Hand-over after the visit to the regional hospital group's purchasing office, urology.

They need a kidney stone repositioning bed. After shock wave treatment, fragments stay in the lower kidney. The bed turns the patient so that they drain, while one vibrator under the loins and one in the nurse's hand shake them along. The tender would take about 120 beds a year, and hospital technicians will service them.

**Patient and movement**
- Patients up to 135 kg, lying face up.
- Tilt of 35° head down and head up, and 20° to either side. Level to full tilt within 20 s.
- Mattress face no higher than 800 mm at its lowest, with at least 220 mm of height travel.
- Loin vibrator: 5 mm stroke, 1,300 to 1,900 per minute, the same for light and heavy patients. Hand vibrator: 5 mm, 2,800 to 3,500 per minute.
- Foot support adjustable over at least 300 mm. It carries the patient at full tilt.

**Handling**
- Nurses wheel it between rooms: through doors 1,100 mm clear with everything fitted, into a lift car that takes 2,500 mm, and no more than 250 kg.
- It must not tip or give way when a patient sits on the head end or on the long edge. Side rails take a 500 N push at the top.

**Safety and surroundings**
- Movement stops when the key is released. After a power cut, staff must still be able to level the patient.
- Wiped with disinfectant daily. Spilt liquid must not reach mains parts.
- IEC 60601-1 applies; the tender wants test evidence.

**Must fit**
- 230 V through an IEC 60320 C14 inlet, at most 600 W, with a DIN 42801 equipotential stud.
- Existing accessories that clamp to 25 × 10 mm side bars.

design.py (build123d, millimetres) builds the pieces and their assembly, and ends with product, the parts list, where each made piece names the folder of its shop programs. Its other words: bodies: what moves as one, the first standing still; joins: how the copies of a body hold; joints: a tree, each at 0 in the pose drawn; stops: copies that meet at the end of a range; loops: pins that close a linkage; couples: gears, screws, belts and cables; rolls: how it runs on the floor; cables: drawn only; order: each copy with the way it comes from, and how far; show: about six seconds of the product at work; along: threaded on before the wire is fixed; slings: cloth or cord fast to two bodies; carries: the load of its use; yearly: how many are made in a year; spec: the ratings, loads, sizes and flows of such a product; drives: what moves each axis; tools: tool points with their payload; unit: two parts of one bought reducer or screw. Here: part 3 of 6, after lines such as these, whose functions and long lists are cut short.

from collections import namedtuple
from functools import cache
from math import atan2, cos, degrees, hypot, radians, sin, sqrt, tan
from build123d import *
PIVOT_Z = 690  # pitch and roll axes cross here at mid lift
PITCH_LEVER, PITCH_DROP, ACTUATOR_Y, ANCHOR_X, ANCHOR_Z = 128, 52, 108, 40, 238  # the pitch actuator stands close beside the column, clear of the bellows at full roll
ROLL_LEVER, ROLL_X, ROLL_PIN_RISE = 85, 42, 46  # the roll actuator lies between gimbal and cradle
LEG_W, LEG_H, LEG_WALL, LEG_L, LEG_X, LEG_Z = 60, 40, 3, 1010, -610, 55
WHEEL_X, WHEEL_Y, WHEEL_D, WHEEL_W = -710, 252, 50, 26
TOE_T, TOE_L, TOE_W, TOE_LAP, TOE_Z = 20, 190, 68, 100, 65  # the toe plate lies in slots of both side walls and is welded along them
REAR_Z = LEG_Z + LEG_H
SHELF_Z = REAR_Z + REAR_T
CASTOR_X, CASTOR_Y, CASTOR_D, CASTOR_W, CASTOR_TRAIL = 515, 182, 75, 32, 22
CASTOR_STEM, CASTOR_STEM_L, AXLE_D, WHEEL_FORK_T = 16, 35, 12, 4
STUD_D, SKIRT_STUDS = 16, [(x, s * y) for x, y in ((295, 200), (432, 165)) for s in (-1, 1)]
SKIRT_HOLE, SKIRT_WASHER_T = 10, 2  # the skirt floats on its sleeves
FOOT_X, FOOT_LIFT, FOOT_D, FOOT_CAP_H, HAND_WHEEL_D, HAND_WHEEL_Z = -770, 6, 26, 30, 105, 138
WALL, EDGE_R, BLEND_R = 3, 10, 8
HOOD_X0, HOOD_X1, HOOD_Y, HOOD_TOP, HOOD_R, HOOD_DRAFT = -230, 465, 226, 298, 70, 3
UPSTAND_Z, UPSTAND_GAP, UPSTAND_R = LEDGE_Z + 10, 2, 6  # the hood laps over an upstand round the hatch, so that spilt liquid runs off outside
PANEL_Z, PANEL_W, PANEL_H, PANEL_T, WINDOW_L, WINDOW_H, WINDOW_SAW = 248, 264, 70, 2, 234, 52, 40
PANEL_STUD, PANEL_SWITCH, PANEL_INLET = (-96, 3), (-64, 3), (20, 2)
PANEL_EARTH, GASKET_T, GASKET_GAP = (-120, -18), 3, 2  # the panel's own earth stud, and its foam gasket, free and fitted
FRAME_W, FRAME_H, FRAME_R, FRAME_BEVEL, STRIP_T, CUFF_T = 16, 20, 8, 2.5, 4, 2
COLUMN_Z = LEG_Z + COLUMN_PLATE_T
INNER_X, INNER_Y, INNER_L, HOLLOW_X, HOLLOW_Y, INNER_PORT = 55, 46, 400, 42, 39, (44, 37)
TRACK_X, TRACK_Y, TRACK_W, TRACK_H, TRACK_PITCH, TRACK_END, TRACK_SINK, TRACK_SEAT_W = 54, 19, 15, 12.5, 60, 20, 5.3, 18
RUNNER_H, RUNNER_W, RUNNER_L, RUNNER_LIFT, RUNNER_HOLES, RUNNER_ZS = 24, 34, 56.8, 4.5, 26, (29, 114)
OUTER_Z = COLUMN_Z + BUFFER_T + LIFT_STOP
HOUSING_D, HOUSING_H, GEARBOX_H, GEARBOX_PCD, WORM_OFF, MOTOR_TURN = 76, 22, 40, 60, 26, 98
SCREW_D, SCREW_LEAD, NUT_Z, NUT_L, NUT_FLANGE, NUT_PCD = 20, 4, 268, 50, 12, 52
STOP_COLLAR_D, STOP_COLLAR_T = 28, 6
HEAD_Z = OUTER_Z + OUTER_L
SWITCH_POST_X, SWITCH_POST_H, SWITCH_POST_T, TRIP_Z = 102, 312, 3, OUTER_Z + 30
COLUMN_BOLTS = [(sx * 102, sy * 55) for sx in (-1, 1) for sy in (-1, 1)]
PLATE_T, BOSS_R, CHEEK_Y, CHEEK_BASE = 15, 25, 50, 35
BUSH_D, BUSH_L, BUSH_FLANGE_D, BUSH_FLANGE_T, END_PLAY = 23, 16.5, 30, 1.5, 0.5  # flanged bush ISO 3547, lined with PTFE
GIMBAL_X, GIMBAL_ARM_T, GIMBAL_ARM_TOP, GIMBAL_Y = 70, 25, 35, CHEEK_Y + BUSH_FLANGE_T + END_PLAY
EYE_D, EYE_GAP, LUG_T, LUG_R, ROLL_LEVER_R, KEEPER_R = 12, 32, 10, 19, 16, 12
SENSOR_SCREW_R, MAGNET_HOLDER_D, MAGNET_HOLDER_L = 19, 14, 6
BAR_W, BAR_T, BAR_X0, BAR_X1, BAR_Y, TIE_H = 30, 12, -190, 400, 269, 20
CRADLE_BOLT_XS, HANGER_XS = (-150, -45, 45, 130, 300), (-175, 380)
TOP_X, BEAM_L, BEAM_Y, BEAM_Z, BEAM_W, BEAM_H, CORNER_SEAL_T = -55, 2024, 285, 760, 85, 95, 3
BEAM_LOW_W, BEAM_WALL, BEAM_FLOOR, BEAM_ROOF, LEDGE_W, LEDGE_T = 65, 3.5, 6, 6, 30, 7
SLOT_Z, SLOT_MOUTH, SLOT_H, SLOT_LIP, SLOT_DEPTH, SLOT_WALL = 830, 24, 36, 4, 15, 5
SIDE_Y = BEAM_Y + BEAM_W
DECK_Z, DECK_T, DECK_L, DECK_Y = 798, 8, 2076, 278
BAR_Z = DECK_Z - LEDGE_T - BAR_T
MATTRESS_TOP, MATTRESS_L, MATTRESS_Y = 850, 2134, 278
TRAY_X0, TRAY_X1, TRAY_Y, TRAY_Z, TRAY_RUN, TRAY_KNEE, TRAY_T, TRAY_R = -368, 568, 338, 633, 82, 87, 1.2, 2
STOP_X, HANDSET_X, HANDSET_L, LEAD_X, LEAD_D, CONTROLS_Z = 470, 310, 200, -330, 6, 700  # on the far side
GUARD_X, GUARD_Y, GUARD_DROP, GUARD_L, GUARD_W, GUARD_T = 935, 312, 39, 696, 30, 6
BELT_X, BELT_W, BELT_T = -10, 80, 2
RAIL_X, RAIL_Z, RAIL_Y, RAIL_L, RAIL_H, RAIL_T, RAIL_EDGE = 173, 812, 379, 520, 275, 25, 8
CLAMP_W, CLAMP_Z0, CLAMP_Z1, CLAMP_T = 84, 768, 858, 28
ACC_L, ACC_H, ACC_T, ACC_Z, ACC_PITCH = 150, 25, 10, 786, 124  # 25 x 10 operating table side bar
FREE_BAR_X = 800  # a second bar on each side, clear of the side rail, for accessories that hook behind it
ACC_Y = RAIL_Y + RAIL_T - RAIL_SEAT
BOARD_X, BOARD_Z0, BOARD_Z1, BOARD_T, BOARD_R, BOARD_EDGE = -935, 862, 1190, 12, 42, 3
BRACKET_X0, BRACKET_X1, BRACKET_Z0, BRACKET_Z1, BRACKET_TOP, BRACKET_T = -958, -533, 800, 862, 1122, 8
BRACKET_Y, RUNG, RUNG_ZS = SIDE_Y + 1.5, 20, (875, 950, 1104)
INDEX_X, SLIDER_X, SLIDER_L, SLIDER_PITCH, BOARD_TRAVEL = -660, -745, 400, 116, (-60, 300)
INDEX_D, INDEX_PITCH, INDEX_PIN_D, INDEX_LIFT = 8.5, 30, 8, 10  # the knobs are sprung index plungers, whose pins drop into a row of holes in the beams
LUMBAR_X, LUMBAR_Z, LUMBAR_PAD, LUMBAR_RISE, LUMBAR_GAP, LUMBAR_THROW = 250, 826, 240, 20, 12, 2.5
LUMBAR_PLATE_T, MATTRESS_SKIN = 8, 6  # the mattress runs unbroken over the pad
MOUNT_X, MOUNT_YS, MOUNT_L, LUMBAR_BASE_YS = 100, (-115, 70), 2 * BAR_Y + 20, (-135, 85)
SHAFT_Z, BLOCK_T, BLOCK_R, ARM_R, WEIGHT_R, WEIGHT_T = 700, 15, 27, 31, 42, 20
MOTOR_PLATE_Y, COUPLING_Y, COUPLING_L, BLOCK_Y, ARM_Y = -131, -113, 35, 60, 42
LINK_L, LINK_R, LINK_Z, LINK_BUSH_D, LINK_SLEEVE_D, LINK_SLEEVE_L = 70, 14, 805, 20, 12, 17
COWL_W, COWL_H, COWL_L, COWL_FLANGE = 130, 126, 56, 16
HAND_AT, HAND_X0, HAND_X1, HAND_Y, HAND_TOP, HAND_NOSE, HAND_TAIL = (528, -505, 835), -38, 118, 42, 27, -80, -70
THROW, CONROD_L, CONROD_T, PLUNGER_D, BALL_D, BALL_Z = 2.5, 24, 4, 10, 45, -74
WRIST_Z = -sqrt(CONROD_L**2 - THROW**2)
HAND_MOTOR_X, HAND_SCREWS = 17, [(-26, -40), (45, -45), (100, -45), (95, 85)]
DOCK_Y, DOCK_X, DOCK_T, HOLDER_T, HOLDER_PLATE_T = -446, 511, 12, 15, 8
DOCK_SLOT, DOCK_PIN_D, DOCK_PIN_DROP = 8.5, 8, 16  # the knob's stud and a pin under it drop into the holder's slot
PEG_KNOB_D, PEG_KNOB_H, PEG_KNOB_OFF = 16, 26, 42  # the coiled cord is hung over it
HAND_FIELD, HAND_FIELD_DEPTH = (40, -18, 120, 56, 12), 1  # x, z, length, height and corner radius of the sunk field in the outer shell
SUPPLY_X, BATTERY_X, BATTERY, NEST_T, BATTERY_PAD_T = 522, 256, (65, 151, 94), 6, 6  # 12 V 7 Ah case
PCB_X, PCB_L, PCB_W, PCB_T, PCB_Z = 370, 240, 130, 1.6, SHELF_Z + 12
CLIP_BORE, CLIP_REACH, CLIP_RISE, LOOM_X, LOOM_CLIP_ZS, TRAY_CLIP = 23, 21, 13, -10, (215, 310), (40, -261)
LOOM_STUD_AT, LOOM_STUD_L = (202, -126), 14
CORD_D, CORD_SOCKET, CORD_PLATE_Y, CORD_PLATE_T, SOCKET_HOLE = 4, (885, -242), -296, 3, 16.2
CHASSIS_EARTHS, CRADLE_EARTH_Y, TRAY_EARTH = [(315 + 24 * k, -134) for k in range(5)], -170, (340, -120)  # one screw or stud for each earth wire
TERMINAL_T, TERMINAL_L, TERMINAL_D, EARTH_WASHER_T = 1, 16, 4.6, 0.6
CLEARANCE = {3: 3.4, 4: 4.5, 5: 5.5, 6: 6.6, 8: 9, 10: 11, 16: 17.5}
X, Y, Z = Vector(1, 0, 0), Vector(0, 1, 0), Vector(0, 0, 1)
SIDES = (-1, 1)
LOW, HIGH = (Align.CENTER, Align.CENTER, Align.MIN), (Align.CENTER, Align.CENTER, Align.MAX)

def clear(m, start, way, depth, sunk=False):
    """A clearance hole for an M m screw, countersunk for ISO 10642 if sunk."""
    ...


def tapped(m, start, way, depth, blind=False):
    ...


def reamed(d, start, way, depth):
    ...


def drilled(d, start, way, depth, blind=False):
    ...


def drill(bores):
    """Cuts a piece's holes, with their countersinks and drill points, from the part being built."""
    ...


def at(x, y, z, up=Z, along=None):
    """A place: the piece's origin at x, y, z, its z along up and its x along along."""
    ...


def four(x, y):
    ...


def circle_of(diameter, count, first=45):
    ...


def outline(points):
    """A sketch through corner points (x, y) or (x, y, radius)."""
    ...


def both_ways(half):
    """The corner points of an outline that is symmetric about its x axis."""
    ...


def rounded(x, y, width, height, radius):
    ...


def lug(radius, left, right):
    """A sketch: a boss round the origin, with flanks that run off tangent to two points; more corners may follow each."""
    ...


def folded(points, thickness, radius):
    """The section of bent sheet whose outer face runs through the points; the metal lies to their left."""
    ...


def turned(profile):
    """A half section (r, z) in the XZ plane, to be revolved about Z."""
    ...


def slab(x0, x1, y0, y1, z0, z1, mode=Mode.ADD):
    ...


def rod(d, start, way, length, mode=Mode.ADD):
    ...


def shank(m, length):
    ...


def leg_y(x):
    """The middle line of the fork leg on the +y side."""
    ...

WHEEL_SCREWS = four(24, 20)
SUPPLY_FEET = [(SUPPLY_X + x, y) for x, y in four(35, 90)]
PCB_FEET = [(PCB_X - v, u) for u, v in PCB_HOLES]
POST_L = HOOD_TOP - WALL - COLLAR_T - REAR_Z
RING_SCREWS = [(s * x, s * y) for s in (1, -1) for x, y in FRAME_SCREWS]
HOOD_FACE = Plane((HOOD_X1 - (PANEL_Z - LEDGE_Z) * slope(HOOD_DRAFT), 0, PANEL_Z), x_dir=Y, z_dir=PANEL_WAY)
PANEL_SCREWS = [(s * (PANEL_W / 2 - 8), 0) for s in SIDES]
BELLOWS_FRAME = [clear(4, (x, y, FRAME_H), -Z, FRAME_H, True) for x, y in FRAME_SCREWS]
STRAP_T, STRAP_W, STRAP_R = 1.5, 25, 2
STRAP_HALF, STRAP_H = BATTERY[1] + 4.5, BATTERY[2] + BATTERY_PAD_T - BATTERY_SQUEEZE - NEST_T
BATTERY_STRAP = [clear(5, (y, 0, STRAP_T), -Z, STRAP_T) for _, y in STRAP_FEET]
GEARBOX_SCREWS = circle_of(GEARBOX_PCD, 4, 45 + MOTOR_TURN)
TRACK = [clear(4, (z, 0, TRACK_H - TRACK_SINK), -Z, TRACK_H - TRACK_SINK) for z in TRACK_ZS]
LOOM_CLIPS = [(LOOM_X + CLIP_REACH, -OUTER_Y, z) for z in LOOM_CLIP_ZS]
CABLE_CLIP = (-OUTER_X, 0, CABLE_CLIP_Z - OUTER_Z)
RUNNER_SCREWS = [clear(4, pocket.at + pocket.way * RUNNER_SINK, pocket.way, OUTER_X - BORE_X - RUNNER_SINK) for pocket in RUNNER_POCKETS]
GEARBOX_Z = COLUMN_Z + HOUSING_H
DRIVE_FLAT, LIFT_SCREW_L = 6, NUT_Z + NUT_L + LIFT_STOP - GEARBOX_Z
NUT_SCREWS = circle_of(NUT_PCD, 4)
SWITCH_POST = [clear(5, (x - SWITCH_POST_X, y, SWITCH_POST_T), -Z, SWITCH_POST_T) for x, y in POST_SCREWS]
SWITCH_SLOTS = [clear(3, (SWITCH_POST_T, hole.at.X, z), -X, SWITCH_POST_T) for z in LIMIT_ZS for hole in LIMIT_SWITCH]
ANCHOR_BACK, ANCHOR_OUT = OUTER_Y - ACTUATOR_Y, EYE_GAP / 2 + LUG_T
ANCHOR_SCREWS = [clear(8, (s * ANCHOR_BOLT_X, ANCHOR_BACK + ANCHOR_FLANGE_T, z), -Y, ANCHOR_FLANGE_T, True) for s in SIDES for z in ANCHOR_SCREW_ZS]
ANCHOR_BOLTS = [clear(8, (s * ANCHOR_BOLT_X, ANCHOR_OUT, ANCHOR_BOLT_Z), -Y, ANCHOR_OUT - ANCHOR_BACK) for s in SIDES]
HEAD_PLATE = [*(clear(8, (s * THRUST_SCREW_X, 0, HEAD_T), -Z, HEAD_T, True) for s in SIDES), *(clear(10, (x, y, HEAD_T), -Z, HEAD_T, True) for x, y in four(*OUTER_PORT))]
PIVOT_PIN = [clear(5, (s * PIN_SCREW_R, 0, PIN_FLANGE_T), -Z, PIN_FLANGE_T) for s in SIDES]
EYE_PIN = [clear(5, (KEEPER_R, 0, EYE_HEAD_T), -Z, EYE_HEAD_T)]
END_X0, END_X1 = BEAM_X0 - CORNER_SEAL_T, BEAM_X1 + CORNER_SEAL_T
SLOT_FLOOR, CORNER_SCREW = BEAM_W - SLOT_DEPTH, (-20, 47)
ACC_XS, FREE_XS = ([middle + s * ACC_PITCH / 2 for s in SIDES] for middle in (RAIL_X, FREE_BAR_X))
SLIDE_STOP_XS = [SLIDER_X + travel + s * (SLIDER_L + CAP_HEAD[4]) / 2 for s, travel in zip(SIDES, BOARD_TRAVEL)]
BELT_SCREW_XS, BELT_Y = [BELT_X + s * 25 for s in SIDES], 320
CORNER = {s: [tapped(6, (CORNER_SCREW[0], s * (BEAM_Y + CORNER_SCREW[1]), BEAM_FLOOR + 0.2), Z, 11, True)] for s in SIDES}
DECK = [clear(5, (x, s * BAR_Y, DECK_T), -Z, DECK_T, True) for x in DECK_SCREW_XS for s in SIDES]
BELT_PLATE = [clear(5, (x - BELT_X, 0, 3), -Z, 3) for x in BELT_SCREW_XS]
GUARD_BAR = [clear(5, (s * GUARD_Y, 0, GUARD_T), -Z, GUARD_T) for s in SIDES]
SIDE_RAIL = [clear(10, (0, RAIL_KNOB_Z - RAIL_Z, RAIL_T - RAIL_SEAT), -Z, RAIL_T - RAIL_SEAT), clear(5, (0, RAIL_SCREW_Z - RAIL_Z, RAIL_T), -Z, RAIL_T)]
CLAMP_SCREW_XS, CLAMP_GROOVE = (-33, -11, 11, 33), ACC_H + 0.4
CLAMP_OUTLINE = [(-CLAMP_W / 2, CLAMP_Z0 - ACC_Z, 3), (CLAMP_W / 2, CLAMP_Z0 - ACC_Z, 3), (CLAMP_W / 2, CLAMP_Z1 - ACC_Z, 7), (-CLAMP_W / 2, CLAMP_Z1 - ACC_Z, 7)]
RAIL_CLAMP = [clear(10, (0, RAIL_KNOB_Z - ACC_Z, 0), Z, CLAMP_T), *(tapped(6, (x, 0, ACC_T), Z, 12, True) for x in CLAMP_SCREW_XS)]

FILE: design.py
ACCESSORY_BAR = [*(clear(8, (x - RAIL_X, 0, ACC_T), -Z, ACC_T, True) for x in ACC_XS), *(clear(6, (x, 0, 0), Z, ACC_T, True) for x in CLAMP_SCREW_XS)]
FREE_BAR = ACCESSORY_BAR[:len(ACC_XS)]  # only the bolt holes
NUT_BAR_H, NUT_BAR_R = 2 * (ACC_Z - BEAM_Z - BEAM_FLOOR), 1.5
NUT_BAR = [*(tapped(8, (x - RAIL_X, 0, ACC_T), -Z, ACC_T) for x in ACC_XS), tapped(5, (0, 0, ACC_T), -Z, ACC_T)]
SPACER_L = ACC_Y - BEAM_Y - BEAM_LOW_W
BAR_SPACER = [clear(8, (0, 0, SPACER_L), -Z, SPACER_L)]


def make_rail_clamp():
    with BuildPart() as clamp:
        extrude(outline(CLAMP_OUTLINE), CLAMP_T)
        Box(CLAMP_W, CLAMP_GROOVE, ACC_T, align=LOW, mode=Mode.SUBTRACT)
        drill(RAIL_CLAMP)
    return clamp.part


def make_accessory_bar():
    with BuildPart() as bar:
        Box(ACC_L, ACC_H, ACC_T, align=LOW)
        drill(ACCESSORY_BAR)
    return bar.part


def make_free_bar():
    with BuildPart() as bar:
        Box(ACC_L, ACC_H, ACC_T, align=LOW)
        drill(FREE_BAR)
    return bar.part


def make_nut_bar():  # it slides in on the floor of the beam's hollow, and a screw of its own keeps it there
    with BuildPart() as bar:
        Box(ACC_L, NUT_BAR_H, ACC_T, align=LOW)
        fillet(bar.edges().filter_by(Axis.X), NUT_BAR_R)
        drill(NUT_BAR)
    return bar.part


def make_bar_spacer():
    with BuildPart() as spacer:
        Box(ACC_H, ACC_H, SPACER_L, align=LOW)
        drill(BAR_SPACER)
    return spacer.part


# ---------------------------------------------------------------- Footboard
RUNG_X, RUNG_SCREW_YS = BOARD_X - RUNG / 2, (-260, 260)
SLIDER_XS = [INDEX_X + s * SLIDER_PITCH / 2 for s in SIDES]
BRACKET = [*(clear(6, (RUNG_X, z, BRACKET_T), -Z, BRACKET_T) for z in RUNG_ZS), *(clear(6, (x, SLOT_Z, BRACKET_T), -Z, BRACKET_T) for x in SLIDER_XS),
           tapped(16, (INDEX_X, SLOT_Z, BRACKET_T), -Z, BRACKET_T)]


def make_bracket():
    with BuildPart() as bracket:
        with BuildSketch():
            add(outline([(BRACKET_X0, BRACKET_Z0, 4), (BRACKET_X1, BRACKET_Z0, 4), (BRACKET_X1, BRACKET_Z1, 4), (BRACKET_X0 + 153, BRACKET_Z1, 20),
                         (BRACKET_X0 + 48, BRACKET_TOP, 20), (BRACKET_X0, BRACKET_TOP, 6)]))
            add(outline([(BRACKET_X0 + 36, BRACKET_Z1, 4), (BRACKET_X0 + 118, BRACKET_Z1, 4), (BRACKET_X0 + 36, BRACKET_TOP - 55, 4)]), mode=Mode.SUBTRACT)
        extrude(amount=BRACKET_T)
        drill(BRACKET)
    return bracket.part


FOOT_RUNG = [*(tapped(6, (0, s * BRACKET_Y, 0), -s * Y, 15, True) for s in SIDES), *(clear(4, (-RUNG / 2, y, 0), X, RUNG) for y in RUNG_SCREW_YS)]


def make_rung():  # behind the footboard
    with BuildPart() as rung:
        Box(RUNG, 2 * BRACKET_Y, RUNG)
        drill(FOOT_RUNG)
    return rung.part


INSERT_D, INSERT_L, BOARD_Y, BOARD_H = 5, 8, BRACKET_Y - 1.5, BOARD_Z1 - BOARD_Z0
BOARD_OUTLINE = [(-BOARD_Y, 0, 5), (BOARD_Y, 0, 5), (BOARD_Y, BOARD_H, BOARD_R), (-BOARD_Y, BOARD_H, BOARD_R)]
FOOTBOARD = [drilled(INSERT_D, (y, z - BOARD_Z0, 0), Z, INSERT_L + 1, True) for y in RUNG_SCREW_YS for z in RUNG_ZS]


def make_insert():  # heat-set, M4
    with BuildPart() as insert:
        revolve(turned([(2, -INSERT_L), (INSERT_D / 2, -INSERT_L), (INSERT_D / 2, 0), (2, 0)]))
    return insert.part


def make_footboard():
    with BuildPart() as board:
        extrude(outline(BOARD_OUTLINE), BOARD_T)
        fillet(board.faces().filter_by(Axis.Z).edges(), BOARD_EDGE)
        drill(FOOTBOARD)
    return board.part


SLIDER_PLAY, SLIDER_FLOAT, SLIDER_W = 0.4, 1, SLOT_H - 1  # it floats sideways, for the scatter of rungs and beams
SLIDER_T, SLIDER_FOOT = BRACKET_Y - BEAM_Y - SLOT_FLOOR - SLIDER_FLOAT, SLOT_DEPTH - SLOT_LIP - 2 * SLIDER_FLOAT
SLIDER = [*(tapped(6, (x - SLIDER_X, 0, SLIDER_T), -Z, SLIDER_T) for x in SLIDER_XS), drilled(INDEX_PIN_D + 0.2, (INDEX_X - SLIDER_X, 0, SLIDER_T), -Z, SLIDER_T)]


def make_slider():  # runs in the beam's T-slot
    with BuildPart() as slider:
        Box(SLIDER_L, SLIDER_W, SLIDER_FOOT, align=LOW)
        Box(SLIDER_L, SLOT_MOUTH - SLIDER_PLAY, SLIDER_T, align=LOW)
        drill(SLIDER)
    return slider.part


SLEEVE_H, INDEX_COLLAR_T, INDEX_REACH = 14, 3, BRACKET_T + SLIDER_T + SLIDER_FLOAT + SLOT_WALL + 3


def make_index_sleeve():  # M16; its hexagon bears on z = 0
    bore, low = INDEX_PIN_D / 2 + 0.03, SLEEVE_H - INDEX_LIFT - INDEX_COLLAR_T - 2
    with BuildPart() as sleeve:
        with BuildSketch():
            RegularPolygon(9.5, 6, major_radius=False)
        extrude(amount=6)
        rod(16, (0, 0, 0.5 - BRACKET_T), Z, SLEEVE_H + BRACKET_T - 0.5)
        rod(2 * bore, (0, 0, SLEEVE_H), -Z, SLEEVE_H + BRACKET_T, Mode.SUBTRACT)
        rod(11.1, (0, 0, low), Z, INDEX_LIFT + INDEX_COLLAR_T, Mode.SUBTRACT)
    return sleeve.part


def make_index_knob():  # with its tapered pin
    pin, low = INDEX_PIN_D / 2, SLEEVE_H - INDEX_LIFT - INDEX_COLLAR_T - 2
    with BuildPart() as knob:
        with BuildSketch(Plane.XY.offset(SLEEVE_H)):
            Circle(23)
            with PolarLocations(27.6, 7):
                Circle(7.8, mode=Mode.SUBTRACT)
        extrude(amount=10)
        chamfer(knob.edges().group_by(Axis.Z)[-1], 1.5)
        revolve(turned([(0, -INDEX_REACH), (pin - 1.2, -INDEX_REACH), (pin, 3 - INDEX_REACH), (pin, low), (5.5, low), (5.5, low + INDEX_COLLAR_T), (pin, low + INDEX_COLLAR_T),
                        (pin, SLEEVE_H), (9, SLEEVE_H), (9, SLEEVE_H + 10), (7, SLEEVE_H + 11.5), (0, SLEEVE_H + 11.5)]))
    return knob.part


# ---------------------------------------------------------------- Lumbar vibrator
SHAFT_DROP, ARM_L, HANG_XS, MOTOR_PCD = BAR_Z - SHAFT_Z, LUMBAR_Z - SHAFT_Z, (-19, 19), 60
HANG_YS = (MOTOR_PLATE_Y + BLOCK_T / 2, *(s * (BLOCK_Y + BLOCK_T / 2) for s in SIDES))
COWL_SCREWS = four(COWL_W / 2 + 9, 18)
LUMBAR_BASE = [*(clear(8, (s * MOUNT_X, y, LUMBAR_PLATE_T), -Z, LUMBAR_PLATE_T) for s in SIDES for y in MOUNT_YS),
               *(clear(6, (x, y, LUMBAR_PLATE_T), -Z, LUMBAR_PLATE_T, True) for y in HANG_YS for x in HANG_XS),
               *(tapped(4, (x, y, LUMBAR_PLATE_T), -Z, LUMBAR_PLATE_T) for x, y in COWL_SCREWS)]
LUMBAR_PLATE = [clear(6, (x, s * (ARM_Y + BLOCK_T / 2), LUMBAR_PLATE_T), -Z, LUMBAR_PLATE_T, True) for s in SIDES for x in HANG_XS]


def make_lumbar_base():  # the arms pass through its two openings
    near, far = LUMBAR_BASE_YS
    with BuildPart() as plate:
        with BuildSketch():
            add(rounded(0, (near + far) / 2, 2 * MOUNT_X + BAR_W, far - near, 10))
            with Locations([(0, s * (ARM_Y + BLOCK_T / 2 - 1)) for s in SIDES]):
                RectangleRounded(2 * ARM_R + 14, BLOCK_T + 6, 3, mode=Mode.SUBTRACT)
        extrude(amount=LUMBAR_PLATE_T)
        drill(LUMBAR_BASE)
    return plate.part


def make_lumbar_plate():
    with BuildPart() as plate:
        with BuildSketch():
            RectangleRounded(LUMBAR_PAD, LUMBAR_PAD, 20)
        extrude(amount=LUMBAR_PLATE_T)
        drill(LUMBAR_PLATE)
    return plate.part


def make_lumbar_pad():
    with BuildPart() as pad:
        with BuildSketch():
            RectangleRounded(LUMBAR_PAD, LUMBAR_PAD, 20)
        extrude(amount=MATTRESS_TOP + LUMBAR_RISE - MATTRESS_SKIN - LUMBAR_Z - LUMBAR_PLATE_T, taper=2)
        fillet(pad.edges().group_by(Axis.Z)[-1], 15)
    return pad.part


def hanging(radius, height):
    """A sketch: a boss round the origin, under a shank of its own width."""
    with BuildSketch() as sketch:
        Circle(radius)
        Rectangle(2 * radius, height, align=(Align.CENTER, Align.MIN))
    return sketch.sketch


def hung(height):
    return [tapped(6, (x, height, BLOCK_T / 2), -Y, 15, True) for x in HANG_XS]


Bearing = namedtuple("Bearing", "bore d width ring lip")  # ring: the inner ring's outside; lip: the bore of the shoulder behind the outer ring
SHAFT_BEARING, ARM_BEARING = Bearing(15, 35, 11, 21.4, 30), Bearing(25, 47, 12, 32, 42)  # 6202, 6005
SEAT_K7, JOURNAL_K5, SEAT_LEAD = -0.008, 0.006, 0.5
MOTOR_PLATE = [*hung(SHAFT_DROP), *(clear(5, (x, y, BLOCK_T), -Z, BLOCK_T) for x, y in circle_of(MOTOR_PCD, 4)), reamed(25, (0, 0, BLOCK_T), -Z, BLOCK_T)]
BEARING_BLOCK = hung(SHAFT_DROP)
PAD_ARM = [*hung(ARM_L), tapped(8, (0, LINK_Z - SHAFT_Z, BLOCK_T), -Z, BLOCK_T)]


def make_motor_plate():
    with BuildPart() as plate:
        extrude(hanging(41, SHAFT_DROP), BLOCK_T)
        drill(MOTOR_PLATE)
    return plate.part


def bearing_seat(bearing):
    seat = (bearing.d + SEAT_K7) / 2
    with Locations((0, 0, BLOCK_T)):
        CounterBoreHole(bearing.lip / 2, seat, bearing.width)
        Cone(seat, seat + SEAT_LEAD, SEAT_LEAD, align=HIGH, mode=Mode.SUBTRACT)


def make_bearing_block():
    with BuildPart() as block:
        extrude(hanging(BLOCK_R, SHAFT_DROP), BLOCK_T)
        bearing_seat(SHAFT_BEARING)
        drill(BEARING_BLOCK)
    return block.part


def make_pad_arm():
    with BuildPart() as arm:
        extrude(hanging(ARM_R, ARM_L), BLOCK_T)
        bearing_seat(ARM_BEARING)
        drill(PAD_ARM)
    return arm.part


PAD_LINK = [reamed(LINK_BUSH_D, (x, 0, BLOCK_T), -Z, BLOCK_T) for x in (0, LINK_L)]
LINK_POST = [tapped(8, (0, 0, BLOCK_T), -Z, BLOCK_T)]


def link_blank():
    with BuildSketch() as sketch:
        with Locations((LINK_L / 2, 0)):
            SlotCenterToCenter(LINK_L, 2 * LINK_R)
    return sketch.sketch


def make_pad_link():
    with BuildPart() as link:
        extrude(link_blank(), BLOCK_T)
        drill(PAD_LINK)
    return link.part


def make_link_bush():
    with BuildPart() as bush:
        Cylinder(LINK_BUSH_D / 2 + 0.025, BLOCK_T)
        Cylinder(LINK_SLEEVE_D / 2 + 0.02, BLOCK_T, mode=Mode.SUBTRACT)
        Cylinder(LINK_SLEEVE_D / 2 + 1.02, 6.04, mode=Mode.SUBTRACT)
    return bush.part


def make_link_sleeve():
    with BuildPart() as sleeve:
        Cylinder(LINK_SLEEVE_D / 2, LINK_SLEEVE_L)
        Cylinder(LINK_SLEEVE_D / 2 + 1, 6)
        Cylinder(4.05, LINK_SLEEVE_L, mode=Mode.SUBTRACT)
    return sleeve.part


def make_link_post():
    foot = BAR_Z + LUMBAR_PLATE_T - LINK_Z
    with BuildPart() as post:
        extrude(lug(11, [(-18, foot)], [(18, foot)]), BLOCK_T)
        drill(LINK_POST)
    return post.part


LUMBAR_MOTOR = [tapped(5, (x, y, 0), -Z, 11.5) for x, y in circle_of(MOTOR_PCD, 4)]
HAND_MOTOR = [tapped(4, (s * 14.5, 0, 0), -Z, 6) for s in SIDES]


@cache
def make_motor(d, length, pilot, shaft, holes):
    """A DC motor's case; its front face is z = 0."""
    with BuildPart() as motor:
        revolve(turned([(0, -length), (d / 2, -length, 3), (d / 2, 0), (pilot / 2 - 0.02, 0), (pilot / 2 - 0.02, 3), (shaft / 2 + 0.03, 3), (shaft / 2 + 0.03, -11.9),
                        (0.3 * d + 0.5, -11.9), (0.3 * d + 0.5, 11.9 - length), (0, 11.9 - length)]))
        drill(LUMBAR_MOTOR if holes == 5 else HAND_MOTOR)
    return motor.part


@cache
def make_armature(d, length, shaft, reach):
    with BuildPart() as armature:
        revolve(turned([(0, 12 - length), (0.3 * d, 12 - length), (0.3 * d, -12), (shaft / 2, -12), (shaft / 2, reach), (0, reach)]))
    return armature.part


def make_coupling():
    bore, middle = SHAFT_BEARING.bore / 2, COUPLING_L / 2
    with BuildPart() as coupling:
        revolve(turned([(6, 0), (15, 0), (15, 11), (12.5, 11), (12.5, COUPLING_L - 11), (15, COUPLING_L - 11), (15, COUPLING_L), (bore, COUPLING_L), (bore, middle), (6, middle)]))
    return coupling.part


# The shaft's own axis is that of its two journals; the cam between them, with the arms' seats, lies off it along x
CAM_D, SHOULDER_D, SHAFT_PLAY = 30, 19, 0.15
CAM_END, SHAFT_ENDS = ARM_Y + ARM_BEARING.width + 1, (COUPLING_Y + COUPLING_L / 2 + 2.5, BLOCK_Y + SHAFT_BEARING.width + 1)
LUMBAR_SHAFT = [tapped(6, (LUMBAR_THROW + CAM_D / 2, 0, 0), -X, 12, True)]


def cam_profile():
    seat = (ARM_BEARING.bore + JOURNAL_K5) / 2
    return both_ways([(seat - 0.3, -CAM_END), (seat, 0.8 - CAM_END), (seat, SHAFT_PLAY - ARM_Y), (CAM_D / 2 - 0.02, SHAFT_PLAY - ARM_Y)])


def journal_profile(end):
    """One end of the shaft, from its tip to the cam."""
    side, journal = (1 if end > 0 else -1), (SHAFT_BEARING.bore + JOURNAL_K5) / 2
    return [(journal - 0.5, end), (journal, end - side * 0.5), (journal, side * (BLOCK_Y - SHAFT_PLAY)), (SHOULDER_D / 2, side * (BLOCK_Y - SHAFT_PLAY)), (SHOULDER_D / 2, side * CAM_END)]


def make_lumbar_shaft():
    near, far = SHAFT_ENDS
    with BuildPart() as shaft:
        revolve(turned([(0, near), *journal_profile(near), *journal_profile(far)[::-1], (0, far)]))
        revolve(Pos(LUMBAR_THROW, 0) * turned([(0, -CAM_END), *cam_profile(), (0, CAM_END)]), Axis((LUMBAR_THROW, 0, 0), Z))
        drill(LUMBAR_SHAFT)
    return shaft.part


WEIGHT_HUB = 22
WEIGHT = [clear(6, (0, WEIGHT_HUB, WEIGHT_T / 2), -Y, WEIGHT_HUB - 10)]


def weight_blank():
    with BuildSketch() as sketch:
        Circle(WEIGHT_R)
        split(bisect_by=Plane.XZ)
        add(outline([(-WEIGHT_HUB, 0), (WEIGHT_HUB, 0), (WEIGHT_HUB, WEIGHT_HUB, 10), (-WEIGHT_HUB, WEIGHT_HUB, 10)]))
    return sketch.sketch


def make_weight():  # it balances the cam and over half of the pad; a cross screw keeps it opposite them
    with BuildPart() as weight:
        extrude(weight_blank(), WEIGHT_T)
        rod(CAM_D, (0, 0, 0), Z, WEIGHT_T, Mode.SUBTRACT)
        drill(WEIGHT)
    return weight.part


COWL_T, COWL_R = 1, 1
COWL_FOLDS = [(-COWL_W / 2 - COWL_FLANGE, -COWL_T), (-COWL_W / 2, -COWL_T), (-COWL_W / 2, -COWL_H), (COWL_W / 2, -COWL_H), (COWL_W / 2, -COWL_T), (COWL_W / 2 + COWL_FLANGE, -COWL_T)]
COWL = [clear(4, (x, y, 0), -Z, COWL_T) for x, y in COWL_SCREWS]


def make_weight_guard():
    with BuildPart() as guard:
        extrude(Plane.XZ * folded(COWL_FOLDS, COWL_T, COWL_R), COWL_L / 2, both=True)
        drill(COWL)
    return guard.part


# ---------------------------------------------------------------- Hand vibrator
HAND_WALL, GUIDE_Z, GUIDE_L, GRIP_X, GRIP_Z, CORD_Z = 3, -47, 14, -25, 85, -3
HAND_PLATE_T, HAND_PLATE_Y, HAND_PLATE_Z, HAND_FLANGE = 3, 30, 19, 18
HAND_FLANGE_SCREWS, HAND_FLANGE_GRIP = [(HAND_MOTOR_X + 11, s * 11) for s in SIDES], 8
HAND_MOTOR_D, HAND_RING_X, HAND_RING, HAND_RING_SQUEEZE = 42, 68, 3, 0.6  # the shells squeeze an O-ring on the motor's tail
DOCK_Z, DOCK_FLAT = SLOT_Z - HAND_AT[2], DOCK_Y - HAND_AT[1] - HAND_Y
DOCK_SCREW_ZS = (-11, 11)


def hand_body(inset):
    side = outline([(HAND_X0, HAND_TOP, 14), (HAND_X0, HAND_NOSE, 14), (32, HAND_NOSE, 14), (50, HAND_TAIL + 9, 12), (76, HAND_TAIL, 25), (HAND_X1, HAND_TAIL, 20), (HAND_X1, HAND_TOP, 14)])
    with BuildPart() as body:
        with BuildSketch(Plane.XZ):
            add(side)
            if inset:
                offset(amount=-inset)
        extrude(amount=HAND_Y - inset, both=True)
        fillet(body.faces().filter_by(Axis.Y).edges(), 10 - inset)
    return body.part


@cache
def hand_housing():
    plate = HAND_MOTOR_X - HAND_PLATE_T
    with BuildPart() as room:
        add(hand_body(HAND_WALL))
        slab(plate - 3, HAND_MOTOR_X + HAND_FLANGE + 3, HAND_PLATE_Y - HAND_PLATE_T, HAND_Y, -HAND_PLATE_Z - 3, HAND_TOP, Mode.SUBTRACT)  # seat of the motor plate
        slab(HAND_X0, GRIP_X + 9, -17, 17, -25, HAND_TOP, Mode.SUBTRACT)  # root of the handle
        slab(HAND_RING_X - 4, HAND_RING_X + 4, -HAND_Y, HAND_Y, -28, HAND_TOP, Mode.SUBTRACT)
        slab(-12, 12, -HAND_Y, HAND_Y, GUIDE_Z + 2.1, GUIDE_Z + GUIDE_L - 2.1, Mode.SUBTRACT)
        for x, z in HAND_SCREWS[:3]:
            rod(10, (x, -HAND_Y, z), Y, 2 * HAND_Y, Mode.SUBTRACT)
    with BuildPart() as housing:
        with BuildLine(Plane.XZ):
            FilletPolyline((GRIP_X, 0), (GRIP_X, GRIP_Z), (HAND_X1 - 2, GRIP_Z), radius=38)
        with BuildSketch():
            with Locations((GRIP_X, 0)):
                RectangleRounded(22, 34, 8)
        sweep()
        add(hand_body(0))
        add(room.part, mode=Mode.SUBTRACT)
        slab(plate - 0.3, HAND_MOTOR_X + HAND_FLANGE + 0.3, 0, HAND_PLATE_Y, -HAND_PLATE_Z - 0.3, HAND_PLATE_Z + 0.3, Mode.SUBTRACT)
        rod(HAND_MOTOR_D + 1, (HAND_RING_X - 4, 0, 0), X, 8, Mode.SUBTRACT)
        rod(HAND_MOTOR_D + 2 * (HAND_RING - HAND_RING_SQUEEZE), (HAND_RING_X - 2, 0, 0), X, 4, Mode.SUBTRACT)
        rod(14.2, (0, 0, GUIDE_Z), Z, GUIDE_L, Mode.SUBTRACT)
        rod(BALL_D + 2, (0, 0, HAND_NOSE), Z, 8, Mode.SUBTRACT)
        rod(12, (HAND_X1, 0, CORD_Z), -X, 5, Mode.SUBTRACT)
    return housing.part

def make_hand_shell(side):
    with BuildPart() as shell:
        add(hand_housing())
        split(bisect_by=Plane.XZ, keep=Keep.BOTTOM if side > 0 else Keep.TOP)
        for x, z in HAND_SCREWS:
            if side > 0:
                rod(3.3, (x, 0, z), Y, 4, Mode.SUBTRACT)
                rod(6.5, (x, 4, z), Y, HAND_Y, Mode.SUBTRACT)
            else:
                rod(2.3, (x, 0, z), -Y, 12, Mode.SUBTRACT)
        if side > 0:
            drill([clear(4, (DOCK_X + DOCK_T / 2 - HAND_AT[0], HAND_Y, DOCK_Z + z), -Y, HAND_WALL + 0.5) for z in DOCK_SCREW_ZS])
            for x, z in HAND_FLANGE_SCREWS:
                drill([clear(4, (x, HAND_PLATE_Y, z), Y, HAND_FLANGE_GRIP), drilled(8.5, (x, HAND_PLATE_Y + HAND_FLANGE_GRIP, z), Y, HAND_Y)])
        else:
            extrude(Plane.XZ.offset(HAND_Y) * rounded(*HAND_FIELD), HAND_FIELD_DEPTH, dir=Y, mode=Mode.SUBTRACT)
    return shell.part


HAND_PLATE_FOLDS = [(HAND_PLATE_T - HAND_PLATE_Y, -HAND_FLANGE), (HAND_PLATE_T - HAND_PLATE_Y, 0), (HAND_MOTOR_D / 2, 0)]
HAND_PLATE = [drilled(17.7, (0, 0, HAND_PLATE_T), -Z, HAND_PLATE_T), *(clear(4, (b.at.X, 0, HAND_PLATE_T), -Z, HAND_PLATE_T) for b in HAND_MOTOR)]
HAND_PLATE_FLANGE = [tapped(4, (-HAND_PLATE_Y, z, HAND_MOTOR_X - x), X, HAND_PLATE_T) for x, z in HAND_FLANGE_SCREWS]


def make_hand_plate():  # its flange is screwed to the inner shell
    with BuildPart() as plate:
        extrude(Plane.XZ * folded(HAND_PLATE_FOLDS, HAND_PLATE_T, HAND_PLATE_T), HAND_PLATE_Z, both=True)
        drill([*HAND_PLATE, *HAND_PLATE_FLANGE])
    return plate.part


CRANK_D, CRANK_SEAT, CRANK_W, CRANK_HUB = 12, 21, 5, 14  # 6801
CRANK_EYE, CRANK_PIN = CRANK_SEAT + 0.02, CRANK_D - 0.03  # the thin rings are bonded with retaining compound, so that the bearing keeps its play
ECCENTRIC_PROFILE = [(CRANK_PIN / 2 - 0.4, -3), (CRANK_PIN / 2, -2.6), (CRANK_PIN / 2, CRANK_W / 2), (CRANK_HUB / 2, CRANK_W / 2), (CRANK_HUB / 2, 10)]
ECCENTRIC = [tapped(3, (CRANK_HUB / 2, 0, 6.5), -X, CRANK_HUB / 2 + 0.5), reamed(5, (-THROW, 0, 10), -Z, 13)]


def make_eccentric():
    with BuildPart() as eccentric:
        revolve(turned([(0, -3), *ECCENTRIC_PROFILE, (0, 10)]))
        drill(ECCENTRIC)
    return eccentric.part


CONROD = [reamed(CRANK_EYE, (0, 0, CONROD_T), -Z, CONROD_T), reamed(3.03, (0, -CONROD_L, CONROD_T), -Z, CONROD_T)]


def make_conrod():
    with BuildPart() as conrod:
        with BuildSketch():
            add(lug(13.5, [(-4, -CONROD_L)], [(4, -CONROD_L)]))
            with Locations((0, -CONROD_L)):
                Circle(4)
        extrude(amount=CONROD_T)
        drill(CONROD)
    return conrod.part


PLUNGER_L, PLUNGER_TOP, FORK_W, FORK_DEPTH = 30, 4, CONROD_T + 0.3, 9.5
PLUNGER_PROFILE = [(PLUNGER_D / 2 - 0.5, -PLUNGER_L), (PLUNGER_D / 2 - 0.025, 0.5 - PLUNGER_L), (PLUNGER_D / 2 - 0.025, PLUNGER_TOP)]
PLUNGER = [reamed(2.98, (PLUNGER_D / 2, 0, 0), -X, PLUNGER_D), tapped(5, (0, 0, -PLUNGER_L), Z, 10, True)]


def make_plunger():
    with BuildPart() as plunger:
        revolve(turned([(0, -PLUNGER_L), *PLUNGER_PROFILE, (0, PLUNGER_TOP)]))
        slab(-FORK_W / 2, FORK_W / 2, -PLUNGER_D, PLUNGER_D, PLUNGER_TOP - FORK_DEPTH, PLUNGER_TOP, Mode.SUBTRACT)
        drill(PLUNGER)
    return plunger.part


GUIDE_PROFILE = [(9, 0), (9, 2), (7, 2), (7, GUIDE_L - 2), (9, GUIDE_L - 2), (9, GUIDE_L)]


def make_plunger_bush():  # bedded in epoxy in the inner shell
    with BuildPart() as bush:
        revolve(turned([(PLUNGER_D / 2, 0), *GUIDE_PROFILE, (PLUNGER_D / 2, GUIDE_L)]))
    return bush.part


def make_ball_head():
    with BuildPart() as ball:
        with Locations((0, 0, BALL_Z - WRIST_Z + PLUNGER_L)):
            Sphere(BALL_D / 2)
        split(bisect_by=Plane.XY, keep=Keep.BOTTOM)
        rod(5, (0, 0, 0), Z, 8)
    return ball.part


DOCK_LUG = [tapped(8, (0, 0, DOCK_T), -Z, DOCK_T), reamed(DOCK_PIN_D - 0.02, (0, -DOCK_PIN_DROP, DOCK_T), -Z, DOCK_T),
            *(tapped(4, (-DOCK_FLAT, z, DOCK_T / 2), X, 10, True) for z in DOCK_SCREW_ZS)]


def make_dock_lug():
    with BuildPart() as dock:
        with BuildSketch():
            Circle(25)
            split(bisect_by=Plane.YZ.offset(-DOCK_FLAT))
        extrude(amount=DOCK_T)
        drill(DOCK_LUG)
    return dock.part


HOLDER_REACH, HOLDER_X = -DOCK_Y - SIDE_Y - HOLDER_PLATE_T, DOCK_X - HOLDER_T / 2
HOLDER_SCREW_XS, HOLDER_SCREW_ZS = (-25, 25), (-9, 9)
HOLDER_H = 36
HOLDER = [*(tapped(5, (HOLDER_REACH, z, HOLDER_T / 2), -X, 12, True) for z in HOLDER_SCREW_ZS), tapped(6, (PEG_KNOB_OFF, HOLDER_H / 2, HOLDER_T / 2), -Y, 12, True)]
HOLDER_PLATE = [*(clear(6, (x, 0, HOLDER_PLATE_T), -Z, HOLDER_PLATE_T) for x in HOLDER_SCREW_XS), *(clear(5, (0, z, 0), Z, HOLDER_PLATE_T, True) for z in HOLDER_SCREW_ZS)]
SLOT_NUT_T = 8
SLOT_NUT = [tapped(6, (x, 0, SLOT_NUT_T), -Z, SLOT_NUT_T) for x in HOLDER_SCREW_XS]


def holder_slot():
    bottom = -DOCK_PIN_DROP - DOCK_PIN_D / 2
    return outline([(-DOCK_SLOT / 2, bottom, 4.1), (DOCK_SLOT / 2, bottom, 4.1), (DOCK_SLOT / 2, 10, 6), (13, 30), (-13, 30), (-DOCK_SLOT / 2, 10, 6)])


def holder_blank():
    low = -DOCK_PIN_DROP - 14
    return outline([(-15, low, 12), (15, low, 12), (24, -HOLDER_H / 2, 10), (HOLDER_REACH, -HOLDER_H / 2), (HOLDER_REACH, HOLDER_H / 2), (-15, HOLDER_H / 2, 4)])


def make_holder():
    with BuildPart() as holder:
        with BuildSketch():
            add(holder_blank())
            add(holder_slot(), mode=Mode.SUBTRACT)
        extrude(amount=HOLDER_T)
        drill(HOLDER)
    return holder.part


def make_cord_peg():
    with BuildPart() as peg:
        revolve(turned([*shank(6, 10), (3, 0), (PEG_KNOB_D / 2 - 2, 0), (PEG_KNOB_D / 2, PEG_KNOB_H, 4), (0, PEG_KNOB_H)]))
    return peg.part


def make_holder_plate():
    with BuildPart() as plate:
        with BuildSketch():
            RectangleRounded(74, 40, 6)
        extrude(amount=HOLDER_PLATE_T)
        drill(HOLDER_PLATE)
    return plate.part


def make_slot_nut():
    with BuildPart() as nut:
        with BuildSketch():
            RectangleRounded(74, SLOT_H - 2, 4)
        extrude(amount=SLOT_NUT_T)
        drill(SLOT_NUT)
    return nut.part


# ---------------------------------------------------------------- Places
HOME = Location()
HALF_TURN = Rot(0, 0, 180)
PIVOT = Pos(0, 0, PIVOT_Z)


def heads(place, bores, d):
    """Where the heads of the screws bear that go through the holes of this size in a placed piece."""
    return [place * at(*bore.at, -bore.way) for bore in bores if bore.d == d]


def side_plate(x, y, z, side):
    """An upright plate along the bed, with its underside at y and its top face toward that side."""
    return at(x, y, z, side * Y, -side * X)


def cross_plate(x, z, side=1):
    return at(x, 0, z, side * X, side * Y)


TOE_PLACES = [at(LEG_X, -leg_y(LEG_X), TOE_Z + TOE_T, -Z), at(LEG_X, leg_y(LEG_X), TOE_Z)]
CASTOR_PLACES = [Pos(CASTOR_X, s * CASTOR_Y, REAR_Z) for s in SIDES]
WHEEL_FORK_PLACES = [Pos(WHEEL_X, s * WHEEL_Y, TOE_Z) for s in SIDES]
FOOT_PLACES = [Pos(FOOT_X, s * leg_y(FOOT_X)) for s in SIDES]
PANEL_FRONT = Location(HOOD_FACE.offset(-WALL - GASKET_GAP))
PANEL_BACK = PANEL_FRONT * Pos(0, 0, -PANEL_T)
FRAME_PLACES = [turn * Pos(0, 0, HOOD_TOP + CUFF_T) for turn in (HOME, HALF_TURN)]
STRAP_PLACE = at(BATTERY_X, 0, SHELF_Z + NEST_T, Z, Y)
BATTERY_FUSE_PLACE = Pos(BATTERY_X, 0, SHELF_Z + NEST_T + STRAP_H + STRAP_T)
BATTERY_PLACES = [Pos(BATTERY_X, 0, SHELF_Z) * turn * Pos(0, BATTERY[1] / 2 + 0.1) for turn in (HOME, HALF_TURN)]
PCB_PLACE = at(PCB_X, 0, PCB_Z, Z, Y)
COLUMN_PLATE_PLACE, OUTER_PLACE, HEAD_PLACE = Pos(0, 0, LEG_Z), Pos(0, 0, OUTER_Z), Pos(0, 0, HEAD_Z)
GEARBOX_PLACE = Location((0, 0, GEARBOX_Z), (0, 0, MOTOR_TURN))
SWITCH_POST_PLACE = Pos(SWITCH_POST_X, 0, COLUMN_Z)
TRACK_PLACES = [at(s * TRACK_X, t * TRACK_Y, COLUMN_Z, s * X, Z) for s, t in four(1, 1)]
RUNNER_PLACES = [place * Pos(OUTER_Z - COLUMN_Z + z, 0) for place in TRACK_PLACES for z in RUNNER_ZS]
LOOM_STUD_PLACE = Pos(*LOOM_STUD_AT, REAR_Z + POST_L - LOOM_STUD_L)
CLIP_PLACES = [*(OUTER_PLACE * at(*place, -Y, X) for place in LOOM_CLIPS), LOOM_STUD_PLACE * at(0, 0, 0, -Z, -Y), at(*TRAY_CLIP, TRAY_Z + TRAY_T, Z, -Y)]
CABLE_CLIP_PLACE = OUTER_PLACE * at(*CABLE_CLIP, -X, Z)
ANCHOR_PLACE = Pos(ANCHOR_X, ACTUATOR_Y, ANCHOR_Z)
BUSH_PLACES = [*(side_plate(0, s * CHEEK_Y, PIVOT_Z, s) for s in SIDES), *(cross_plate(s * (GIMBAL_X + PLATE_T), PIVOT_Z, s) for s in SIDES)]
PIN_PLACES = [place * Pos(0, 0, BUSH_FLANGE_T + END_PLAY + PLATE_T) for place in BUSH_PLACES]
SENSOR_PLACES = [side_plate(0, CHEEK_Y - PLATE_T, PIVOT_Z, -1), cross_plate(GIMBAL_X, PIVOT_Z, -1)]
PITCH_FOOT, PITCH_EYE = ANCHOR_PLACE.position, Vector(-PITCH_LEVER, ACTUATOR_Y, PIVOT_Z - PITCH_DROP)
ROLL_FOOT, ROLL_EYE = Vector(ROLL_X, BAR_Y, PIVOT_Z + ROLL_PIN_RISE), Vector(ROLL_X, 0, PIVOT_Z + ROLL_LEVER)
PITCH_LENGTH, PITCH_WAY = (PITCH_EYE - PITCH_FOOT).length, (PITCH_EYE - PITCH_FOOT).normalized()
ROLL_LENGTH, ROLL_WAY = (ROLL_EYE - ROLL_FOOT).length, (ROLL_EYE - ROLL_FOOT).normalized()
PITCH_PLACE, ROLL_PLACE = at(*PITCH_FOOT, PITCH_WAY, PITCH_WAY.cross(Y)), at(*ROLL_FOOT, ROLL_WAY, X)
FORK = EYE_GAP / 2 + LUG_T
EYE_PIN_PLACES = [ANCHOR_PLACE * at(0, ANCHOR_OUT, 0, Y, X), at(*(PITCH_EYE + FORK * Y), Y, X), at(*(ROLL_EYE - FORK * X), -X, -Z), at(*(ROLL_FOOT - FORK * X), -X, Y)]
LUG_OFFS = (-FORK, EYE_GAP / 2)
BEAM_PLACES = {s: Pos(0, s * BEAM_Y, BEAM_Z) for s in SIDES}
END_PLACES = [Pos(END_X1, 0, BEAM_Z), Pos(END_X0, 0, BEAM_Z) * HALF_TURN]
SEAL_PLACES = [place * seat for place in END_PLACES for seat in (at(-CORNER_SEAL_T, BEAM_Y, 0, X, Y), at(0, -BEAM_Y, 0, -X, -Y))]
DECK_PLACE, TRAY_PLACE = Pos(0, 0, DECK_Z), Pos(0, 0, TRAY_Z)
BELT_PLATE_PLACES = [Pos(BELT_X, s * BELT_Y, BEAM_Z + BEAM_H + BELT_T) for s in SIDES]
RAIL_PLACES = [side_plate(RAIL_X, s * RAIL_Y, RAIL_Z, s) for s in SIDES]
HANDSET_PLACE = at(HANDSET_X, TRAY_Y, CONTROLS_Z, Y)
GUARD_PLACE = at(GUARD_X, 0, BEAM_Z - GUARD_DROP, -Z, Y)
ACC_PLACES, FREE_PLACES = ([side_plate(x, s * ACC_Y, ACC_Z, s) for s in SIDES] for x in (RAIL_X, FREE_BAR_X))
BRACKET_PLACES = [side_plate(0, y, 0, -1) for y in (-BRACKET_Y, BRACKET_Y + BRACKET_T)]
RUNG_PLACES = [Pos(RUNG_X, 0, z) for z in RUNG_ZS]
BOARD_KNOB_PLACES = [side_plate(INDEX_X, s * (BRACKET_Y + BRACKET_T), SLOT_Z, s) for s in SIDES]
LUMBAR = Pos(LUMBAR_X, 0, LUMBAR_Z)
SHAFT_AT, CAM_AT = Vector(LUMBAR_X - LUMBAR_THROW, 0, SHAFT_Z), Vector(LUMBAR_X, 0, SHAFT_Z)
LUMBAR_BASE_PLACE = Pos(SHAFT_AT.X, 0, BAR_Z)
MOUNT_BAR_PLACES = [LUMBAR_BASE_PLACE * at(s * MOUNT_X, 0, -BAR_T, Z, Y) for s in SIDES]
HAND = Pos(HAND_AT)
HOLDER_PLATE_PLACE = side_plate(HOLDER_X, -SIDE_Y, SLOT_Z, -1)
HANDSET_SOCKET_PLACE, CORD_SOCKET_PLACE = at(LEAD_X, TRAY_Y - TRAY_T, CONTROLS_Z, Y), at(*CORD_SOCKET, BEAM_Z, -Z, -Y)
SOCKET_PLATE_PLACE = Pos(*CORD_SOCKET, BEAM_Z - CORD_PLATE_T)
EARTH_SCREW_PLACES = [*(at(x, y, SHELF_Z, Z, -Y) for x, y in CHASSIS_EARTHS), *(LUMBAR_BASE_PLACE * at(s * MOUNT_X, CRADLE_EARTH_Y, 0, Z, -s * X) for s in SIDES)]
EARTH_STUD_PLACES = [PANEL_BACK * at(*PANEL_EARTH, 0, -Z), at(*TRAY_EARTH, TRAY_Z + TRAY_T, Z, -Y)]
EARTH_PLACES, EQUIPOTENTIAL_PLACE = EARTH_SCREW_PLACES + EARTH_STUD_PLACES, PANEL_BACK * at(*PANEL_STUD, 0, -Z, Y)
ON_TERMINAL, ON_WASHER = Pos(0, 0, TERMINAL_T), Pos(0, 0, TERMINAL_T + EARTH_WASHER_T)


def on_shaft(y, side=1):
    return side_plate(SHAFT_AT.X, y, SHAFT_AT.Z, side)


BLOCK_PLACES = [on_shaft(s * (BLOCK_Y + BLOCK_T), -s) for s in SIDES]
ARM_PLACES = [side_plate(CAM_AT.X, s * (ARM_Y + BLOCK_T), CAM_AT.Z, -s) for s in SIDES]
WEIGHT_PLACE = at(CAM_AT.X, -WEIGHT_T / 2, CAM_AT.Z, Y, Z)
LINK_EYES = [at(LUMBAR_X + x, s * (ARM_Y + BLOCK_T + LINK_SLEEVE_L / 2), LINK_Z, s * Y) for s in SIDES for x in (0, LINK_L)]  # on each side the arm's, then the post's
HAND_PLATE_PLACE = HAND * cross_plate(HAND_MOTOR_X, 0, -1)

# Each kind of screw: its standard, thread, length, and the places of its copies
CAP, SUNK, BUTTON, SET = "ISO4762", "ISO10642", "ISO7380", "ISO4026"
SCREWS = {
    "Wheel fork screw": (CAP, 6, 16, [place * at(x, y, -WHEEL_FORK_T, -Z) for place in WHEEL_FORK_PLACES for x, y in WHEEL_SCREWS]),
    "Skirt screw": (BUTTON, 5, 12, [at(x, y, UPSTAND_Z + SKIRT_WASHER_T) for x, y in SKIRT_STUDS]),
    "Panel screw": (BUTTON, 4, 12, [Location(HOOD_FACE) * Pos(p) for p in PANEL_SCREWS]),
    "Frame screw": (SUNK, 4, 30, [head for place in FRAME_PLACES for head in heads(place, BELLOWS_FRAME, CLEARANCE[4])]),
    "Strip screw": (BUTTON, 4, 8, [at(x, y, TRAY_Z + TRAY_T) for x, y in RING_SCREWS]),
    "Supply screw": (BUTTON, 4, 16, [at(x, y, REAR_Z, -Z) for x, y in SUPPLY_FEET]),
    "Strap screw": (BUTTON, 5, 16, heads(STRAP_PLACE, BATTERY_STRAP, CLEARANCE[5])),
    "Earth screw": (BUTTON, 5, 12, [place * ON_WASHER for place in EARTH_SCREW_PLACES]),
    "Board screw": (CAP, 3, 6, [at(x, y, PCB_Z + PCB_T) for x, y in PCB_FEET]),
    "Column bolt": (CAP, 10, 25, [at(x, y, COLUMN_Z) for x, y in COLUMN_BOLTS]),
    "Inner tube screw": (SUNK, 10, 30, [at(x, y, LEG_Z, -Z) for x, y in four(*INNER_PORT)]),
    "Guide rail screw": (CAP, 4, 16, [head for place in TRACK_PLACES for head in heads(place, TRACK, CLEARANCE[4])]),
    "Guide block screw": (CAP, 4, 12, heads(OUTER_PLACE, RUNNER_SCREWS, CLEARANCE[4])),
    "Gearbox screw": (CAP, 6, 70, [at(x, y, GEARBOX_Z + GEARBOX_H) for x, y in GEARBOX_SCREWS]),
    "Lift nut screw": (CAP, 5, 20, [at(x, y, NUT_Z, -Z) for x, y in NUT_SCREWS]),
    "Stop collar screw": (SUNK, 8, 20, [at(0, 0, GEARBOX_Z + LIFT_SCREW_L + STOP_COLLAR_T)]),
    "Head screw": (SUNK, 10, 30, heads(HEAD_PLACE, HEAD_PLATE, CLEARANCE[10])),
    "Thrust screw": (SUNK, 8, 25, heads(HEAD_PLACE, HEAD_PLATE, CLEARANCE[8])),
    "Switch post screw": (BUTTON, 5, 12, heads(SWITCH_POST_PLACE, SWITCH_POST, CLEARANCE[5])),
    "Limit switch screw": (CAP, 3, 10, heads(SWITCH_POST_PLACE, SWITCH_SLOTS, CLEARANCE[3])),
    "Clip screw": (BUTTON, 5, 10, [place * Pos(0, 0, 2) for place in (*CLIP_PLACES[:3], CABLE_CLIP_PLACE)]),
    "Tray clip screw": (BUTTON, 5, 10, [at(*TRAY_CLIP, TRAY_Z, -Z)]),
    "Anchor screw": (SUNK, 8, 20, heads(ANCHOR_PLACE, ANCHOR_SCREWS, CLEARANCE[8])),
    "Anchor bolt": (CAP, 8, 85, heads(ANCHOR_PLACE, ANCHOR_BOLTS, CLEARANCE[8])),
    "Pivot pin screw": (CAP, 5, 16, [head for place in PIN_PLACES for head in heads(place, PIVOT_PIN, CLEARANCE[5])]),
    "Eye pin screw": (BUTTON, 5, 12, [head for place in EYE_PIN_PLACES for head in heads(place, EYE_PIN, CLEARANCE[5])]),
    "Sensor screw": (CAP, 4, 12, [place * Pos(s * SENSOR_SCREW_R, 0, 3) for place in SENSOR_PLACES for s in SIDES]),
    "Cradle bolt": (SUNK, 8, 18, [at(x, s * BAR_Y, DECK_Z) for s in SIDES for x in CRADLE_BOLT_XS]),
    "Tray screw": (BUTTON, 5, 12, [at(x, s * BAR_Y, TRAY_Z, -Z) for x in HANGER_XS for s in SIDES]),
    "Corner screw": (BUTTON, 6, 16, [place * at(hole.at.X, hole.at.Y, 0, -Z) for place in END_PLACES for s in SIDES for hole in CORNER[s]]),
    "Deck screw": (SUNK, 5, 16, heads(DECK_PLACE, DECK, CLEARANCE[5])),
    "Belt screw": (BUTTON, 5, 12, [head for place in BELT_PLATE_PLACES for head in heads(place, BELT_PLATE, CLEARANCE[5])]),
    "Guard screw": (CAP, 5, 50, heads(GUARD_PLACE, GUARD_BAR, CLEARANCE[5])),
    "Slide stop": (CAP, 4, 6, [at(x, s * (BEAM_Y + SLOT_FLOOR), SLOT_Z, s * Y) for s in SIDES for x in SLIDE_STOP_XS]),
    "Nut bar screw": (BUTTON, 5, 12, [side_plate(x, s * (BEAM_Y + BEAM_LOW_W), ACC_Z, s) for x in (RAIL_X, FREE_BAR_X) for s in SIDES]),
    "Rail screw": (BUTTON, 5, 30, [head for place in RAIL_PLACES for head in heads(place, SIDE_RAIL, CLEARANCE[5])]),
    "Bar bolt": (SUNK, 8, 65, [head for place in ACC_PLACES + FREE_PLACES for head in heads(place, ACCESSORY_BAR, CLEARANCE[8])]),
    "Clamp screw": (SUNK, 6, 20, [head for place in ACC_PLACES for head in heads(place, ACCESSORY_BAR, CLEARANCE[6])]),
